Subject: motor kit for our small arm joints

Hello,

We build small collaborative robot arms and want our own motor for the wrist and elbow joints. Please design a frameless torque motor kit: a wound stator and a loose rotor, without housing, shaft or bearings. We need 10,000 kits a year.

The stator is bonded into our 38 H7 bore, on a shoulder of 37 mm inside diameter with a recess 3 mm deep behind it. From the recess floor, 17.5 mm of length is free. The rotor goes on our hollow 17 g6 shaft, which carries the arm's cables. Our bearings hold it within 0.05 mm of centre. The kit should weigh under 65 g.

It must give 0.10 N m without pause at 3,000 rpm, and 0.30 N m for two seconds when a joint starts or is pushed. Our three-phase servo drive runs on 24 V DC and gives 2 A rms continuously and 6 A at peak. We solder on its three leads ourselves. The housing can shed 10 W and stay under 80 °C. The arm must move smoothly at a crawl, so cogging should stay under 3 mN m.

The joints work indoors, with a little oil mist from the reducer. The winding must pass 500 V AC to the steel for a minute.

We aim to pay 35 euros a kit, with tooling spread over three years. Your maker would be a contract motor builder with machining, moulding, presswork, winding, bonding and test benches, and the usual suppliers of castings, powder-metal parts, forgings, magnets, electronics, cut sheet and plating.

Regards,
Joint engineering

**Design reasoning**

**Torque from 10 W of heat**

1. *The load cases.* At 3,000 rpm, 0.10 N m is 0.10 × 314 = 31 W. The housing sheds only 10 W, so heat sizes the motor. The 0.30 N m peak sets the current limit and the copper's short-time temperature. Our kit carries no outside load, since the customer's bearings do.

2. *The winding goes outside.* A rotor running round an inner stator would have a larger gap radius. But its heat would have to leave through the cable-filled shaft, while the housing is the part that is cooled. So the stator is the outer ring and its whole rim is bonded into the bore.

3. *Sintered magnets on the rotor's surface.* A bonded ring magnet is cheaper and comes in one piece. Its remanence is about 0.7 T against 1.3 T, so it needs about 1.9 times the current and 3.4 times the copper loss, some 30 W. I use 14 nickel-plated N42SH arcs.

4. *A core 8.8 mm long.* At a 7.5 mm core, the current rises by 8.8/7.5 and the loss passes 10 W. A core 2 mm longer would add about 11 g, which breaks the mass limit, and would overrun the free length. Twenty-five sheets at 0.352 mm give 8.8 mm.

**Smooth at a crawl**

5. *Twelve slots and 14 poles.* Cogging repeats at the least common multiple: 84 times a turn, against 24 for 12 slots and 8 poles. More, smaller steps are weaker. Fourteen poles also keep each pole's flux small, so the yoke can be thin. The price is 7 × 50 = 350 Hz in the steel, hence 0.35 mm sheets of M270-35A.

6. *Slot openings of 0.3 mm, and so separate teeth.* A one-piece core needs openings well over a millimetre to let a winding needle in, and that raises cogging. Our 0.355 mm wire cannot pass a 0.3 mm opening at all. Each tooth is therefore its own stack, wound in the open and then joined by tongue and groove.

7. *An air gap of 0.3 mm.* The bore is 25.6 mm and the rotor 25 mm. Bearing error of 0.05 mm and the play of both seats still leave about 0.2 mm. A sleeve over the magnets would use up this gap. Each 0.53 g magnet pulls outward with only 0.6 N at 3,000 rpm, so epoxy holds it.

**Turns between 24 V and 6 A**

8. *Thirty-four turns a coil, four coils in series a phase, in star.* With about 1 T in the gap, torque per ampere is 1.5 × √2 × 0.933 × 136 turns × 1 T × 0.0253 m × 0.0088 m = 0.06 N m. That gives 0.10 N m at 1.7 A. I allow 5.4 A for 0.30 N m, as the steel begins to saturate. Thirty turns would need 6.1 A at peak, over the drive's limit. Forty would need about 25 V at rated speed, against an estimated 21 V now.

9. *Wire of 0.355 mm in five layers.* A coil takes 1.10 m, or 0.19 Ω, so a phase has 0.77 Ω cold and 1.0 Ω hot. Loss is 3 × 1.7² × 1.0 = 8.7 W, which leaves 1.3 W for the steel. Neighbouring coils stay at least 0.6 mm apart. A full sixth layer would close that gap.

10. *Steel sections.* The tooth is 3 mm wide and carries about 1.3 T. Half its flux crosses each seam, where 1.44 mm of yoke remains under the weld groove: 1.3 × 1.5/1.44 = 1.35 T. The narrowest path for this half, 1.32 mm between the dowel hole and the tooth's root corner, carries 1.48 T.

**Twenty-four wire ends in a 38 mm bore**

11. *A circuit board joins the coils.* Hand-joined wires would mean 240,000 ends a year to sort and sleeve, which the price rules out. Stamped rings for three phases and a star point need several tools and more height. A 1 mm FR4 board with four layers of 3 oz copper needs none. Its notches are open at the rim, so a pusher can fold each end in from outside and a robot can solder it from above.

12. *Three tinned pads* take the customer's leads. They lie inside the ring of joints, 15° apart. The kit has no cables of its own.

13. *Insulation.* Aramid paper of 0.13 mm lines each slot and laps 0.3 mm into a PPS-GF40 cap at each end. The liner does not bottom in the cap's 0.4 mm rebate, so the caps seat on steel whatever the stack's exact height.

**Fitting the customer's joint**

14. *Stator.* The rim is 37.96 mm across, and the welds lie in grooves below it. The caps are 36.5 mm across and clear the 37 mm shoulder by 0.25 mm a side.

15. *Rotor.* The ring has a plain 17 H7 bore for retaining compound. At 0.30 N m the bond carries 300/(2π × 8.5² × 10) = 0.07 MPa, so a keyway would only thin the 2.25 mm wall. At work the 10 mm rotor sits centred and overhangs the core by 0.6 mm at each end.

**Making**

- Laminations: one progressive die, which stacks them on three half-sheared pegs. A counter pierces every 25th sheet so that stacks part. One die for both forms serves the price.
- Bobbins: injection moulded, straight pull, with drafted flanges.
- Slot liners: cut from the reel and folded hot.
- Coils: wound directly on the insulated tooth.
- Board: etched, plated and routed by a board supplier.
- Rotor ring: pressed with its 14 ribs and sintered, then ground on its faces and in the bore. Milling 14 seats in 10,000 rings would cost more.
- Bought: magnets in two polarities, wire, solder, epoxy and varnish.

**Assembly and service**

1. Stack 25 sheets and weld them down the rim notch.
2. Fit the rear bobbin, two liners and the terminal bobbin. Wind, with the winder's knives stripping each end, then tin the ends.
3. Slide twelve teeth together. Close the rim in a collet and weld the seams, stopping four sheets short of each end to spare the bobbins.
4. Set the board on the bobbins' tabs, fold in the 24 ends, solder them and tin the pads.
5. Varnish with rim, bore and pads masked, then test.
6. Glue the magnets between the ribs, the seven north ones first, then the seven south ones between them. Try the rotor in the bore and pack it beside the stator.

The customer should guide the rotor in through a thin plastic shim, and clamp only on the ring's faces. Stator and rotor are replaced whole.

**Check against the brief**

- 38 H7 bore, 37 mm shoulder, 17 g6 shaft: met, with a 37.96 mm rim, 36.5 mm caps and a 17 H7 ring.
- Recess 3 mm: met, 2.65 mm used. Length 17.5 mm: met, 16.15 mm from the recess floor to the top of the solder.
- Mass under 65 g: met on an estimate of 56 g; to be weighed.
- Running clearance with 0.05 mm bearing error: met, about 0.2 mm left.
- 0.10 N m at 3,000 rpm on 24 V and 2 A: calculated at 1.7 A and about 21 V; to be tested.
- 0.30 N m for two seconds within 6 A: calculated at 5.0 A, or 5.4 A with my allowance for saturation, which a field calculation must confirm; to be tested. The copper then heats by about 20 K/s, to some 140 °C.
- 10 W: 8.7 W in copper; the total is to be tested.
- Cogging under 3 mN m: estimated at 1.6 mN m; to be tested.
- 500 V and oil mist: to be tested. Varnish and nickel plating serve the second.
- Three customer-soldered leads: met.
- 10,000 a year: the processes suit it; line rate to be tested.
- 35 euros: not costed. Parts, labour and tooling spread over 30,000 kits must be priced before release. The single die, the board and the pressed ring serve it.

Trade-offs and open points:

- Peak torque at full speed needs more than 24 V, yet a joint may be pushed at speed. This stays open: I must work out up to what speed 24 V gives 0.30 N m, and ask the customer if that is enough.
- The wire runs at 1.7/0.099 = 17 A/mm², so the ratings hold only with the rim bonded into a cooled housing.
- There is no temperature sensor, so the drive must limit current and time. At its own 2 A the copper would give 12 W. The customer has yet to say whether it can be set to 1.7 A, and to 5.4 A for two seconds.
- The tooth tips are 0.84 mm thick at the root and nearly saturate, which costs some torque per ampere at peak.
- Metal covers must stay 1 mm clear of the solder.

design.py (build123d, millimetres) builds the pieces and their assembly, and ends with product, the parts list, where each made piece names the folder of its shop programs. Its other words: bodies: what moves as one, the first standing still; joins: how the copies of a body hold; joints: a tree, each at 0 in the pose drawn; loose: taken away before the rest moves; flexible: thin and springy; cables: drawn only; order: each copy with the way it comes from, and how far; show: about six seconds of the product at work; stands: false if it is held, hung or bolted down; mounted: what a wall, door or bench holds; part_of: the larger machine; in_place: wound, tied or threaded where it sits; yearly: how many are made in a year; spec: the ratings, loads, sizes and flows of such a product; drives: what moves each axis.

FILE: design.py
"""Frameless torque motor kit, 38 mm, 12 slots and 14 poles: a wound stator and a loose magnet rotor."""
from math import asin, cos, degrees, pi, radians, sin, tan

from build123d import *


# Stator core. The motor's axis is z, a tooth lies along x, and z = 0 is the core's rear face.
TEETH = 12
TOOTH_PITCH = 360 / TEETH
STATOR_D, SEAT_PLAY = 38, 0.04  # bonded into the joint's housing, bore 38 H7
RIM_R = (STATOR_D - SEAT_PLAY) / 2
STATOR_BORE = 25.6
SHEET, SHEETS = 0.35, 25
SHEET_PITCH = 0.352  # a sheet with its insulating coat
CORE_LENGTH = SHEETS * SHEET_PITCH  # the die gauges the strip, and holds this within half a sheet
TOOTH_W = 3
YOKE_X = 16.8  # the yoke's flat inner face
TIP_ROOT_X, TIP_EDGE = 13.55, 0.45  # the tip tapers from where the tooth widens to this thickness at the slot opening
SLOT_OPENING = 0.3
NOTCH_R, NOTCH_DEPTH = 2.5, 0.3  # takes the weld that ties a stack's sheets
SEAM_GROOVE_R, SEAM_GROOVE_DEPTH = 0.7, 0.15  # keeps the weld between two teeth under the rim
TONGUE_CIRCLE_R, TONGUE_R, TONGUE_PLAY = 18.1, 0.35, 0.01
SHEET_CORNER_R = 0.18
PEG_D, PEG_H, PEG_GRIP = 0.5, 0.2, 0.02  # half-sheared stacking pegs
PEG_CIRCLE_R, PEG_ANGLE = 18.1, 8  # the yoke's two, just showing past the bobbin's edge
TOOTH_PEG_X = 14.8
DOWEL_X, DOWEL_HOLE_D = 17.5, 0.8  # behind the tooth, where the flux divides
UNWELDED_SHEETS = 4  # at each end of a seam, which keeps the laser's heat from the bobbins

# Slot liners
LINER, LINER_BEND_R = 0.13, 0.13  # aramid paper
LINER_LAP = 0.3  # cut to run so far past each end of the stack, into the bobbin's rebate
WINDOW_X0, WINDOW_X1 = TIP_ROOT_X + LINER, YOKE_X - LINER

# Bobbins: a cap on each end of a tooth, with z = 0 on the core's end face
BOBBIN_D, BOBBIN_BORE = 36.5, 25.9
BOBBIN_GAP = 0.2  # between neighbours
BOBBIN_PLAY = 0.03  # a side, to steel and liner
REBATE_H = 0.4
SADDLE_H, SADDLE_R = 0.7, 0.3  # under the end turns
ROOT_R = 0.15  # where the flanges leave the saddle
REAR_FLANGE_H = 2.65
FLANGE_H = 2.85  # the board's seat, more than a wire above the end turns
DOWEL_L, LUG_Y0, LUG_Y1, LEAD_IN = 0.6, 2.3, 3.3, 0.12  # a dowel places the bobbin, and two lugs behind the tip clock it
TONGUE_RELIEF_R = 0.5  # lets the neighbour's tongue slide past
POCKET_PLAY = 0.08  # round a lead in the outer flange
SILL_W, SILL_DEPTH = 0.6, 0.45  # holds a lead out of the board's way
TAB_CIRCLE_R, TAB_L, TAB_W, TAB_H = 17, 2.9, 0.6, 0.95
DRAFT = 0.5

# Coils
WIRE_D, WIRE_PITCH = 0.355, 0.39  # winding wire, bare and over its enamel
LAYER_PITCH = 0.34  # each layer lies in the grooves of the one below, and crosses it over the rear end
LAYERS, TURNS_A_LAYER = 5, 7
BED_R = 0.3  # the first layer's corners, round liner and saddle
LEAD_CIRCLE_R, LEAD_ANGLE = 17.6, 10  # each end rises through a notch of the board
FOLD_L, LEAD_BEND_R = 1.1, 0.4  # and is folded onto its land, along the tooth
START_H, END_H = REBATE_H + WIRE_PITCH / 2, 1.82  # above the core: the start runs in under the layers, the end out over their corner
WINDOW_SLACK = (WINDOW_X1 - WINDOW_X0 - (TURNS_A_LAYER + 0.5) * WIRE_PITCH) / 2  # a side
FIRST_TURN_X, FIRST_TURN_Y = WINDOW_X1 - WINDOW_SLACK - WIRE_PITCH / 2, TOOTH_W / 2 + LINER + WIRE_PITCH / 2

# Wiring board and solder
BOARD_D, BOARD_BORE = 36, 26
BOARD_T = 1
BOARD_Z = CORE_LENGTH + FLANGE_H
LEAD_NOTCH_W = 0.8  # plated, and open to the rim
SLOT_L, SLOT_W = 3.1, 0.8
JOINT_CIRCLE_R = 16.95
JOINT_L, JOINT_W, JOINT_H, JOINT_CORNER_R = 1.9, 1.6, 0.5, 0.35
RIDGE_R0, RIDGE_R1, RIDGE_W, RIDGE_H = 16, 17.9, 0.7, 0.45  # solder over the folded lead
PAD_R0, PAD_R1, PAD_ANGLE, PAD_H, PAD_CORNER_R = 13.3, 15.8, 10, 0.45, 0.15
PAD_ANGLES = {"U": 120, "V": 105, "W": 90}  # from the first tooth
NECK_W = 1.1  # solder between pad V and the joint beside it

# Rotor, with z = 0 on its rear face
POLES = 14
POLE_PITCH = 360 / POLES
ROTOR_D = 25  # air gap 0.3
ROTOR_LENGTH = 10
RING_D = 21.5
RING_BORE = 17  # 17 H7, bonded on the joint's hollow shaft
RING_CHAMFER = 0.2
RIB_W, RIB_H = 0.55, 0.4
MAGNET_W, MAGNET_CROWN_R, MAGNET_CORNER_R, MAGNET_EDGE_R = 4.4, 8, 0.55, 0.3
GLUE_LINE = 0.04

# Ratings, with the rim bonded into a housing that sheds 10 W and stays under 80 C
VOLTS, RATED_RPM = 24, 3000
RATED_TORQUE, RATED_AMPS = 0.1, 1.7  # N m and A rms, without pause
PEAK_TORQUE, PEAK_AMPS = 0.3, 5.4  # for two seconds

STATOR_CLOCK = 27
STATOR_AT = Vector(0, 0, RIM_R)
ROTOR_AT = Vector(40, -30, MAGNET_CROWN_R + (ROTOR_D / 2 - MAGNET_CROWN_R) * cos(radians(POLE_PITCH / 2)))


def polar(r, angle):
    return Vector(r * cos(radians(angle)), r * sin(radians(angle)))


TIP_ANGLE = TOOTH_PITCH / 2 - degrees(asin(SLOT_OPENING / STATOR_BORE))
TIP_FRONT, TIP_BACK = polar(STATOR_BORE / 2, TIP_ANGLE), polar(STATOR_BORE / 2 + TIP_EDGE, TIP_ANGLE)
PEGS = [polar(PEG_CIRCLE_R, PEG_ANGLE), polar(PEG_CIRCLE_R, -PEG_ANGLE), Vector(TOOTH_PEG_X, 0)]
START_LEAD, END_LEAD = polar(LEAD_CIRCLE_R, -LEAD_ANGLE), polar(LEAD_CIRCLE_R, LEAD_ANGLE)
FOLD_H = WIRE_PITCH / 2  # a folded lead's middle, above the board
FOLD_Z = BOARD_Z + BOARD_T + FOLD_H
WIRE_START = START_LEAD + (-FOLD_L, 0, FOLD_Z)
X, Y, Z = Vector(1, 0, 0), Vector(0, 1, 0), Vector(0, 0, 1)
NECK_ANGLE = (PAD_ANGLES["V"] + LEAD_ANGLE) % TOOTH_PITCH - 2 * LEAD_ANGLE  # from pad V to that joint
NECK = [polar(PAD_R1 - NECK_W / 2, NECK_ANGLE / 2), polar(JOINT_CIRCLE_R, NECK_ANGLE)]


def sector(r0, r1, angle, gap=0.0):
    """A piece of a ring about +x, which leaves a parallel gap to its neighbours."""
    a0, a1 = (angle / 2 - degrees(asin(gap / 2 / r)) for r in (r0, r1))
    with BuildSketch() as piece:
        with BuildLine():
            ThreePointArc(polar(r0, -a0), (r0, 0), polar(r0, a0))
            Line(polar(r0, a0), polar(r1, a1))
            ThreePointArc(polar(r1, a1), (r1, 0), polar(r1, -a1))
            Line(polar(r1, -a1), polar(r0, -a0))
        make_face()
    return piece.sketch


def tooth_outline():
    """A twelfth of the core: yoke with tongue, groove, rim notch and half a seam groove at each end, tooth and tip."""
    half = TOOTH_PITCH / 2
    seam_foot = (YOKE_X, YOKE_X * tan(radians(half)))
    with BuildSketch() as outline:
        with BuildLine():
            flank = Polyline(TIP_FRONT, TIP_BACK, (TIP_ROOT_X, TOOTH_W / 2), (YOKE_X, TOOTH_W / 2), seam_foot, polar(RIM_R, half))
            mirror(flank, Plane.XZ)
            ThreePointArc(polar(RIM_R, half), (RIM_R, 0), polar(RIM_R, -half))
            ThreePointArc(TIP_FRONT, (STATOR_BORE / 2, 0), polar(STATOR_BORE / 2, -TIP_ANGLE))
        make_face()
        fillet(outline.vertices().filter_by(lambda corner: abs(corner.Y) < seam_foot[1] - SHEET), SHEET_CORNER_R)
        with Locations((RIM_R - NOTCH_DEPTH + NOTCH_R, 0)):
            Circle(NOTCH_R, mode=Mode.SUBTRACT)
        with Locations(*(polar(RIM_R - SEAM_GROOVE_DEPTH + SEAM_GROOVE_R, side * half) for side in (1, -1))):
            Circle(SEAM_GROOVE_R, mode=Mode.SUBTRACT)
        with Locations(polar(TONGUE_CIRCLE_R, half)):
            Circle(TONGUE_R)
        with Locations(polar(TONGUE_CIRCLE_R, -half)):
            Circle(TONGUE_R + TONGUE_PLAY, mode=Mode.SUBTRACT)
    return outline.sketch


def make_lamination():
    """Each peg presses into the pit of the next sheet."""
    with BuildPart() as sheet:
        extrude(tooth_outline(), SHEET, dir=(0, 0, 1))
        with BuildSketch(Plane.XY.offset(SHEET)):
            with Locations(*PEGS):
                Circle(PEG_D / 2)
        extrude(amount=PEG_H)
        with BuildSketch():
            with Locations(*PEGS):
                Circle((PEG_D - PEG_GRIP) / 2)
        extrude(amount=PEG_H, mode=Mode.SUBTRACT)
        with Locations((DOWEL_X, 0)):
            Hole(DOWEL_HOLE_D / 2)
    return sheet.part


def make_end_lamination():
    """Parts one stack from the next in the die: pierced, so that no peg stands out."""
    with BuildPart() as sheet:
        extrude(tooth_outline(), SHEET, dir=(0, 0, 1))
        with Locations(*PEGS):
            Hole((PEG_D - PEG_GRIP) / 2)
        with Locations((DOWEL_X, 0)):
            Hole(DOWEL_HOLE_D / 2)
    return sheet.part


def slot_edge(x):
    """How far a tooth's insulation may reach sideways at x."""
    half = radians(TOOTH_PITCH / 2)
    return x * tan(half) - BOBBIN_GAP / 2 / cos(half)


def make_slot_liner():
    """A channel of paper along one side of a tooth, in one length. z = 0 is the core's middle."""
    with BuildPart() as liner:
        with BuildSketch() as section:
            Polygon((TIP_ROOT_X, slot_edge(TIP_ROOT_X)), (TIP_ROOT_X, TOOTH_W / 2), (YOKE_X, TOOTH_W / 2), (YOKE_X, slot_edge(WINDOW_X1)),
                    (WINDOW_X1, slot_edge(WINDOW_X1)), (WINDOW_X1, TOOTH_W / 2 + LINER), (WINDOW_X0, TOOTH_W / 2 + LINER), (WINDOW_X0, slot_edge(TIP_ROOT_X)), align=None)
            outside, inside = section.vertices().group_by(Axis.Y)[:2]
            fillet(outside, LINER_BEND_R + LINER)
            fillet(section.vertices().filter_by_position(Axis.Y, inside[0].Y, inside[0].Y), LINER_BEND_R)
        extrude(amount=CORE_LENGTH / 2 + LINER_LAP, both=True)
    return liner.part


def end_cap(flange_h):
    """A foot that stands between the liners' ends, a saddle over the tooth, and two flanges that lie flush with the liners."""
    with BuildSketch() as plan:
        add(sector(BOBBIN_BORE / 2, BOBBIN_D / 2, TOOTH_PITCH, BOBBIN_GAP))
        with Locations(*(polar(TONGUE_CIRCLE_R, side * TOOTH_PITCH / 2) for side in (1, -1))):
            Circle(TONGUE_RELIEF_R, mode=Mode.SUBTRACT)
    middle, rebate_w = ((WINDOW_X0 + WINDOW_X1) / 2, 0), YOKE_X - TIP_ROOT_X + 2 * BOBBIN_PLAY
    tip_back = lambda y: (TIP_ROOT_X + BOBBIN_PLAY + (TIP_BACK.X - TIP_ROOT_X) * (y - TOOTH_W / 2) / (TIP_BACK.Y - TOOTH_W / 2), y)
    with BuildPart() as cap:
        with BuildSketch(Plane.YZ.offset(TIP_ROOT_X - BOBBIN_PLAY)) as saddle:
            Rectangle(TOOTH_W - 2 * BOBBIN_PLAY, SADDLE_H, align=(Align.CENTER, Align.MIN))
            fillet(saddle.vertices().group_by(Axis.Y)[-1], SADDLE_R)
        extrude(amount=rebate_w)
        with BuildSketch():
            add(plan.sketch)
            with Locations(middle):
                Rectangle(rebate_w, BOBBIN_D, mode=Mode.SUBTRACT)
        extrude(amount=REBATE_H, dir=Z)
        with BuildSketch(Plane.XY.offset(REBATE_H)):
            add(plan.sketch)
            with Locations(middle):
                Rectangle(WINDOW_X1 - WINDOW_X0, BOBBIN_D, mode=Mode.SUBTRACT)
        for flange in extrude(amount=flange_h - REBATE_H, dir=Z, mode=Mode.PRIVATE).solids():
            add(flange.draft(flange.faces() - flange.faces().filter_by(Plane.XY), Plane.XY.offset(REBATE_H), DRAFT))
        roots = cap.edges().filter_by(lambda line: all(abs(end.Y) < TOOTH_W / 2 and end.Z <= SADDLE_H + ROOT_R for end in line.vertices()))
        fillet(roots.filter_by_position(Axis.Z, REBATE_H + ROOT_R, SADDLE_H + ROOT_R).filter_by(lambda line: line.bounding_box().size.X < ROOT_R), ROOT_R)
        with BuildSketch():
            Polygon(tip_back(LUG_Y0), (TIP_ROOT_X - BOBBIN_PLAY, LUG_Y0), (TIP_ROOT_X - BOBBIN_PLAY, LUG_Y1), tip_back(LUG_Y1), align=None)
            mirror(about=Plane.XZ)
            with Locations((DOWEL_X, 0)):
                Circle(DOWEL_HOLE_D / 2 - BOBBIN_PLAY)
        extrude(amount=DOWEL_L, dir=-Z)
        chamfer(cap.edges().group_by(Axis.Z)[0], LEAD_IN)
    return cap.part


def make_rear_bobbin():
    with BuildPart() as bobbin:
        add(end_cap(REAR_FLANGE_H))
    return bobbin.part


def make_terminal_bobbin():
    """The cap under the board, with a pocket and a sill for each end of the wire, and a tab that locates the board."""
    room = WIRE_PITCH / 2 + POCKET_PLAY
    with BuildPart() as bobbin:
        add(end_cap(FLANGE_H))
        for y0, y1, lead_h in ((START_LEAD.Y, -FIRST_TURN_Y, START_H), (END_LEAD.Y, END_LEAD.Y, END_H)):
            with BuildSketch(Plane.XY.offset(lead_h - WIRE_PITCH / 2)):
                with Locations((START_LEAD.X + room, (y0 + y1) / 2)):
                    RectangleRounded(START_LEAD.X + room - FIRST_TURN_X + room, y1 - y0 + 2 * room, WIRE_PITCH / 2, align=(Align.MAX, Align.CENTER))
            extrude(amount=FLANGE_H, mode=Mode.SUBTRACT)
        with BuildSketch(Plane.XY.offset(FLANGE_H - SILL_DEPTH)):
            with Locations(START_LEAD, END_LEAD):
                Rectangle(BOBBIN_D / 2, SILL_W, align=(Align.MIN, Align.CENTER))
        extrude(amount=SILL_DEPTH, mode=Mode.SUBTRACT)
        with BuildSketch(Plane.XY.offset(FLANGE_H)):
            with Locations((TAB_CIRCLE_R, 0)):
                SlotOverall(TAB_L, TAB_W, rotation=90)
        extrude(amount=TAB_H)
        chamfer(bobbin.edges().group_by(Axis.Z)[-1], LEAD_IN)
    return bobbin.part


def winding():
    """The wire's way from one land to the other, starting along x. Each move is a straight and a quarter bend that may step along x:
    (straight, new heading, radius, step)."""
    corner_y, corner_z = TOOTH_W / 2 + LINER - BED_R, SADDLE_H - BED_R  # the centre of the bed's corners
    x, r, side, bend = FIRST_TURN_X, BED_R + WIRE_PITCH / 2, CORE_LENGTH + 2 * corner_z, LEAD_BEND_R
    # Down the notch and the flange's pocket, along its floor, in to the tooth and down its side
    moves = [(FOLD_L - bend, -Z, bend, 0),
             (FOLD_Z - CORE_LENGTH - START_H - 2 * bend, Y, bend, 0),
             (-FIRST_TURN_Y - START_LEAD.Y - 2 * bend, -X, bend, 0),
             (START_LEAD.X - x - 2 * bend, -Z, bend, 0)]
    down = CORE_LENGTH + START_H - bend + corner_z
    # Each turn steps one wire sideways over the rear end; a layer's last is wedged against the flange and climbs to the next
    for turn in range(1, LAYERS * TURNS_A_LAYER):
        way = 1 if (turn - 1) // TURNS_A_LAYER % 2 else -1
        wedged, leaving = turn % TURNS_A_LAYER == 0, turn > 1 and turn % TURNS_A_LAYER == 1
        first = WIRE_PITCH / 2 + (WINDOW_SLACK if wedged or leaving else 0)
        second, climb, crossing = (0, LAYER_PITCH, WIRE_PITCH - LAYER_PITCH) if wedged else (WIRE_PITCH / 2, 0, 0)
        moves += [(down, Y, r, way * first),
                  (2 * corner_y + climb, Z, r, way * second),
                  (side, -Y, r + climb, 0),
                  (2 * corner_y, -Z, r + climb, 0)]
        x, r, side, down = x + way * (first + second), r + climb, side + crossing, side + crossing
    # The last turn leaves over the coil's corner, into the other pocket, up its notch and onto its land
    out = END_LEAD - (x, corner_y + r)
    return moves[:-2] + [(side - corner_z + END_H - bend, out.normalized(), bend, 0),
                         (out.length - 2 * bend, Z, bend, 0),
                         (FOLD_Z - CORE_LENGTH - END_H - 2 * bend, -X, bend, 0)]


def make_coil():
    """One unbroken enamelled wire: 34 turns in five layers."""
    here, heading = WIRE_START, X
    with BuildPart() as coil:
        with BuildLine() as way:
            for straight, toward, radius, step in winding():
                here = Line(here, here + heading * straight) @ 1
                if step:
                    place = Plane(here + toward * radius, x_dir=-toward, z_dir=X if step > 0 else -X)
                    bend = place * Edge.make_helix(abs(step) * 4, abs(step), radius, lefthand=step < 0)
                else:
                    bend = Edge.make_tangent_arc(here, heading, here + (heading + toward) * radius)
                add(bend)
                here, heading = bend @ 1, toward
            Line(here, here + heading * (FOLD_L - LEAD_BEND_R))
        with BuildSketch(Plane(WIRE_START, z_dir=X)):
            Circle(WIRE_D / 2)
        sweep(path=way.wire(), is_frenet=True)
    return coil.part


def lead_notch():
    with BuildSketch() as notch:
        SlotCenterPoint((BOARD_D / 2, 0), (LEAD_CIRCLE_R, 0), LEAD_NOTCH_W)
    return notch.sketch


def make_wiring_board():
    with BuildPart() as board:
        notch = lead_notch()
        with BuildSketch():
            Circle(BOARD_D / 2)
            Circle(BOARD_BORE / 2, mode=Mode.SUBTRACT)
            with PolarLocations(TAB_CIRCLE_R, TEETH):
                SlotOverall(SLOT_L, SLOT_W, rotation=90, mode=Mode.SUBTRACT)
            for side in (-1, 1):
                with PolarLocations(0, TEETH, side * LEAD_ANGLE):
                    add(notch, mode=Mode.SUBTRACT)
        extrude(amount=BOARD_T)
    return board.part


def solder_dome(land, height):
    """Solder as it freezes on a land: its outline, shrinking to a crown."""
    face = land.face()
    middle = face.center()
    with BuildPart() as dome:
        loft([Pos(0, 0, height * sin(radians(angle))) * scale(face, cos(radians(angle)), about=middle, mode=Mode.PRIVATE).face() for angle in (0, 25, 45, 65, 82)])
    return dome.part


def joint_land():
    with BuildSketch() as land:
        with Locations((JOINT_CIRCLE_R, 0)):
            RectangleRounded(JOINT_W, JOINT_L, JOINT_CORNER_R)
    return land.sketch


def pad_land():
    with BuildSketch() as land:
        add(sector(PAD_R0, PAD_R1, PAD_ANGLE))
        fillet(land.vertices(), PAD_CORNER_R)
    return land.sketch


def joint_crown():
    """The solder on a land, drawn out to a ridge along the lead."""
    with BuildSketch() as ridge:
        with Locations(((RIDGE_R0 + RIDGE_R1) / 2, 0)):
            SlotOverall(RIDGE_R1 - RIDGE_R0, RIDGE_W)
    return [solder_dome(joint_land(), JOINT_H), solder_dome(ridge.sketch, RIDGE_H)]


def make_solder_joint():
    """Covers the bare, folded start of a coil and fills the plated notch round it. z = 0 is the board's top."""
    with BuildPart() as joint:
        add(joint_crown())
        with BuildSketch():
            add(lead_notch())
            Circle(RIDGE_R1, mode=Mode.INTERSECT)
        extrude(amount=BOARD_T, dir=-Z)
        with BuildLine() as lead:
            corner = Vector(LEAD_CIRCLE_R, 0, FOLD_H)
            FilletPolyline(corner - polar(FOLD_L, LEAD_ANGLE), corner, corner - Z * 2 * BOARD_T, radius=LEAD_BEND_R)
        with BuildSketch(Plane(corner - polar(FOLD_L, LEAD_ANGLE), z_dir=polar(1, LEAD_ANGLE))):
            Circle(WIRE_D / 2)
        sweep(path=lead.wire(), mode=Mode.SUBTRACT)
    return joint.part


def make_end_solder_joint():
    """The same, on the other side of the tooth."""
    with BuildPart() as joint:
        mirror(make_solder_joint(), Plane.XZ)
    return joint.part


def make_pad_solder():
    """Tinning of pads U and W, ready for the customer's leads."""
    with BuildPart() as pad:
        add(solder_dome(pad_land(), PAD_H))
    return pad.part


def make_necked_pad_solder():
    """Tinning of pad V, which runs into the joint beside it."""
    with BuildSketch() as neck:
        SlotCenterPoint((NECK[0] + NECK[1]) / 2, NECK[1], NECK_W)
    with BuildPart() as pad:
        add(solder_dome(pad_land(), PAD_H))
        add(solder_dome(neck.sketch, 0.9 * PAD_H))
        for crown in joint_crown():
            add(crown.rotate(Axis.Z, NECK_ANGLE), mode=Mode.SUBTRACT)
    return pad.part


def make_rotor_ring():
    """The magnets' back iron; its ribs space them and carry their torque."""
    with BuildPart() as ring:
        with BuildSketch():
            Circle(RING_D / 2)
            with PolarLocations(RING_D / 2, POLES, POLE_PITCH / 2):
                Rectangle(2 * RIB_H, RIB_W)
        extrude(amount=ROTOR_LENGTH)
        Hole(RING_BORE / 2)
        chamfer([face.inner_wires()[0].edge() for face in ring.faces().filter_by(Plane.XY)], RING_CHAMFER)
    return ring.part


def make_magnet():
    """A crowned arc segment with tumbled edges, magnetised through its thickness."""
    with BuildPart() as magnet:
        with BuildSketch() as section:
            with Locations((ROTOR_D / 2 - MAGNET_CROWN_R, 0)):
                Circle(MAGNET_CROWN_R)
            Rectangle(ROTOR_D, MAGNET_W, align=(Align.MIN, Align.CENTER), mode=Mode.INTERSECT)
            Circle(RING_D / 2 + GLUE_LINE, mode=Mode.SUBTRACT)
            fillet(section.vertices().filter_by(lambda corner: abs(corner.Y) > MAGNET_W / 4), MAGNET_CORNER_R)
        extrude(amount=ROTOR_LENGTH)
        fillet(magnet.edges().group_by(Axis.Z)[0] + magnet.edges().group_by(Axis.Z)[-1], MAGNET_EDGE_R)
    return magnet.part


if __name__ == "__main__":
    stator = Pos(STATOR_AT) * Rot(X=90) * Rot(Z=STATOR_CLOCK)
    rotor = Pos(ROTOR_AT) * Rot(X=90)
    teeth = [stator * Rot(Z=k * TOOTH_PITCH) for k in range(TEETH)]
    poles = [rotor * Rot(Z=k * POLE_PITCH) for k in range(POLES)]
    core_top, board_top = Pos(Z=CORE_LENGTH), Pos(Z=BOARD_Z + BOARD_T)
    lamination, end_lamination = make_lamination(), make_end_lamination()
    rear_bobbin, terminal_bobbin, slot_liner, coil = make_rear_bobbin(), make_terminal_bobbin(), make_slot_liner(), make_coil()
    solder_joint, end_solder_joint, pad_solder, magnet = make_solder_joint(), make_end_solder_joint(), make_pad_solder(), make_magnet()
    assembly = Compound(children=[
        *[tooth * Pos(Z=k * SHEET_PITCH) * lamination for tooth in teeth for k in range(SHEETS - 1)],  # Lamination
        *[tooth * Pos(Z=(SHEETS - 1) * SHEET_PITCH) * end_lamination for tooth in teeth],  # End lamination
        *[tooth * Rot(X=180) * rear_bobbin for tooth in teeth],  # Rear bobbin
        *[tooth * core_top * terminal_bobbin for tooth in teeth],  # Terminal bobbin
        *[tooth * Pos(Z=CORE_LENGTH / 2) * Rot(X=angle) * slot_liner for tooth in teeth for angle in (0, 180)],  # Slot liner
        *[tooth * coil for tooth in teeth],  # Coil
        stator * Pos(Z=BOARD_Z) * make_wiring_board(),  # Wiring board-1
        *[tooth * board_top * Rot(Z=-LEAD_ANGLE) * solder_joint for tooth in teeth],  # Solder joint
        *[tooth * board_top * Rot(Z=LEAD_ANGLE) * end_solder_joint for tooth in teeth],  # End solder joint
        *[stator * board_top * Rot(Z=PAD_ANGLES[phase]) * pad_solder for phase in "UW"],  # Pad solder
        stator * board_top * Rot(Z=PAD_ANGLES["V"]) * make_necked_pad_solder(),  # Necked pad solder-1
        rotor * make_rotor_ring(),  # Rotor ring-1
        *[pole * magnet for pole in poles[0::2]],  # North magnet
        *[pole * magnet for pole in poles[1::2]],  # South magnet
    ])

FRONT, REAR = [0, -1, 0], [0, 1, 0]
TOOTH_NUMBERS = range(1, TEETH + 1)
STACKS = {n: [*(f"Lamination-{(n - 1) * (SHEETS - 1) + k}" for k in range(1, SHEETS)), f"End lamination-{n}"] for n in TOOTH_NUMBERS}
LINERS = {n: [f"Slot liner-{2 * n - 1}", f"Slot liner-{2 * n}"] for n in TOOTH_NUMBERS}
JOINTS = [f"{joint}-{n}" for n in TOOTH_NUMBERS for joint in ("Solder joint", "End solder joint")]
PADS = ["Pad solder-1", "Necked pad solder-1", "Pad solder-2"]
MAGNETS = [f"{pole} magnet-{k}" for pole in ("North", "South") for k in range(1, POLES // 2 + 1)]
ROTOR = ["Rotor ring-1", *MAGNETS]
TO_MOUTH = STATOR_AT - (0, BOARD_Z + BOARD_T, 0) - ROTOR_AT  # from the bench onto the stator's centre line


def tooth_joins(n):
    stack, bobbins = STACKS[n], [f"Rear bobbin-{n}", f"Terminal bobbin-{n}"]
    seam = list(zip(stack, STACKS[n % TEETH + 1]))[UNWELDED_SHEETS:-UNWELDED_SHEETS]
    return [*([sheet, above, "press"] for sheet, above in zip(stack, stack[1:])),  # the pegs
            *([sheet, above, "weld"] for sheet, above in zip(stack, stack[1:])),  # one pulsed laser seam down the rim notch, over all 25 sheets, listed sheet by sheet
            *([sheet, beside, "weld"] for sheet, beside in seam),  # one more down the seam groove, 0.3 deep and 0.1 high at most, listed likewise
            [bobbins[0], stack[0], "glue"], [bobbins[1], stack[-1], "glue"],  # varnish: the soldered stator is dipped, with rim, bore and pads kept clean
            *([liner, stack[SHEETS // 2], "glue"] for liner in LINERS[n]),
            *([f"Coil-{n}", bed, "glue"] for bed in bobbins + LINERS[n]),  # wound tight, and set in the same varnish
            *([joint, f"Coil-{n}", "solder"] for joint in JOINTS[2 * n - 2:2 * n])]


def wound_tooth(n):
    return {"group": f"tooth {n}", "steps": [
        {"group": f"stack {n}", "steps": [  # built in the die's choke, a sheet a stroke, and welded as it comes out
            {"put": STACKS[n][-1:]},
            *({"put": [sheet], "from": REAR, "travel": 2} for sheet in STACKS[n][-2::-1])]},
        {"put": [f"@stack {n}"]},
        {"put": [f"Rear bobbin-{n}"], "from": REAR, "travel": 4},
        {"put": LINERS[n], "from": FRONT, "travel": 12},
        {"put": [f"Terminal bobbin-{n}"], "from": FRONT, "travel": 4},
        {"put": [f"Coil-{n}"], "in_place": "wound"}]}  # the winder's knives strip 2.3 mm of each end, which is then tinned, clear of bobbin and turns


STEEL = {"material": "electrical steel M270-35A", "finish": "steel"}
BOBBIN = {"material": "PPS-GF40", "finish": "#ddd2b8 plastic"}
SOLDER = {"bought": "lead-free solder SAC305", "material": "tin", "finish": "tin"}
MAGNET = {"material": "sintered NdFeB", "finish": "nickel", "grams": 0.53}

product = {
    "name": "Frameless torque motor kit, 38 mm",
    "yearly": 10000,
    "part_of": "robot joint",
    "stands": False,
    "mounted": [stack[0] for stack in STACKS.values()],  # on the housing's shoulder; its bore holds the whole rim too, and takes the heat
    "pieces": {
        "Lamination": {"folder": "lamination", **STEEL},
        "End lamination": {"folder": "end_lamination", **STEEL},
        "Rear bobbin": {"folder": "rear_bobbin", **BOBBIN},
        "Terminal bobbin": {"folder": "terminal_bobbin", **BOBBIN},
        "Slot liner": {"folder": "slot_liner", "material": "card", "finish": "#e8dfc4 plastic"},  # calendered aramid paper, class 220
        "Coil": {"folder": "coil", "material": "copper", "finish": "copper", "flexible": True},  # enamelled wire, class 180, laid on the tooth by a coil winder
        "Wiring board": {"folder": "wiring_board", "material": "FR4", "finish": "green"},
        "Solder joint": {**SOLDER, "grams": 0.01},
        "End solder joint": {**SOLDER, "grams": 0.01},
        "Pad solder": {**SOLDER, "grams": 0.014},
        "Necked pad solder": {**SOLDER, "grams": 0.015},
        "Rotor ring": {"folder": "rotor_ring", "material": "sintered steel", "finish": "steel"},  # soft magnetic iron powder
        "North magnet": {"bought": "arc magnet 4.4 x 1.7 x 10, neodymium N42SH, nickel plated, north outside", **MAGNET},
        "South magnet": {"bought": "arc magnet 4.4 x 1.7 x 10, neodymium N42SH, nickel plated, south outside", **MAGNET},
    },
    "bodies": {"stator": ["Wiring board-1"], "rotor": ROTOR},
    "joins": [
        *(join for n in TOOTH_NUMBERS for join in tooth_joins(n)),
        *([solder, "Wiring board-1", "solder"] for solder in JOINTS + PADS),
        *([magnet, "Rotor ring-1", "glue"] for magnet in MAGNETS),  # heat-resistant epoxy
    ],
    # The kit has no bearings: the rotor is a loose ring, brought onto the stator's centre line, about which it turns without end.
    "joints": [{"name": "rotor", "type": "turn-slide", "on": "stator", "moves": "rotor", "at": ROTOR_AT, "axis": TO_MOUTH.normalized(), "about": FRONT,
                "range": {"slide": [0, TO_MOUTH.length]}, "loose": True}],
    "drives": [{"joint": "rotor.turn", "by": ["Coil-1", "Rotor ring-1"], "rated": RATED_TORQUE, "peak": PEAK_TORQUE, "speed": RATED_RPM * 360 / 60}],
    # One supply rail: the customer's three-phase servo drive on 24 V DC, 1.7 A rated and 5.4 A peak, whose leads are soldered to pads U, V and W.
    # The drive limits the current. From each pad the board leads through four coils to the star point, 1.5 ohm from pad to pad.
    # The kit comes without leads, brake, encoder, sensor, stop button or fan.
    "cables": [],
    "order": [
        *(wound_tooth(n) for n in TOOTH_NUMBERS),
        {"put": ["@tooth 1"]},
        *({"put": [f"@tooth {n}"], "from": FRONT, "travel": 20} for n in TOOTH_NUMBERS[1:]),  # a collet closes the rim to size and holds it while the seams are welded
        {"put": ["Wiring board-1"], "from": FRONT, "travel": 6},  # onto the tabs alone, while the leads lie outward in their sills; a pusher then folds them through its notches
        {"put": JOINTS, "in_place": "poured"},  # fed as wire to a soldering robot's iron, like the pads
        {"put": PADS, "in_place": "poured"},
        {"group": "rotor", "steps": [
            {"put": ["Rotor ring-1"]},
            {"put": MAGNETS[:POLES // 2], "from": FRONT, "travel": 12},
            {"put": MAGNETS[POLES // 2:], "from": FRONT, "travel": 12}]},
        {"put": ["@rotor"], "path": [TO_MOUTH, [0, 30, 0]]},  # tried through the bore, then set down beside the stator
    ],
    "show": [{"move": {"rotor.slide": TO_MOUTH.length}, "seconds": 1.5},
             {"move": {"rotor.turn": 720}, "seconds": 3, "steady": True},
             {"move": {"rotor.turn": 540}, "seconds": 1.5}],
    "spec": {"grams": 56,
             "volts": VOLTS, "watts": round(RATED_TORQUE * RATED_RPM * 2 * pi / 60),
             "loads": [{"joint": "rotor.turn", "newton_metres": PEAK_TORQUE}]},
}
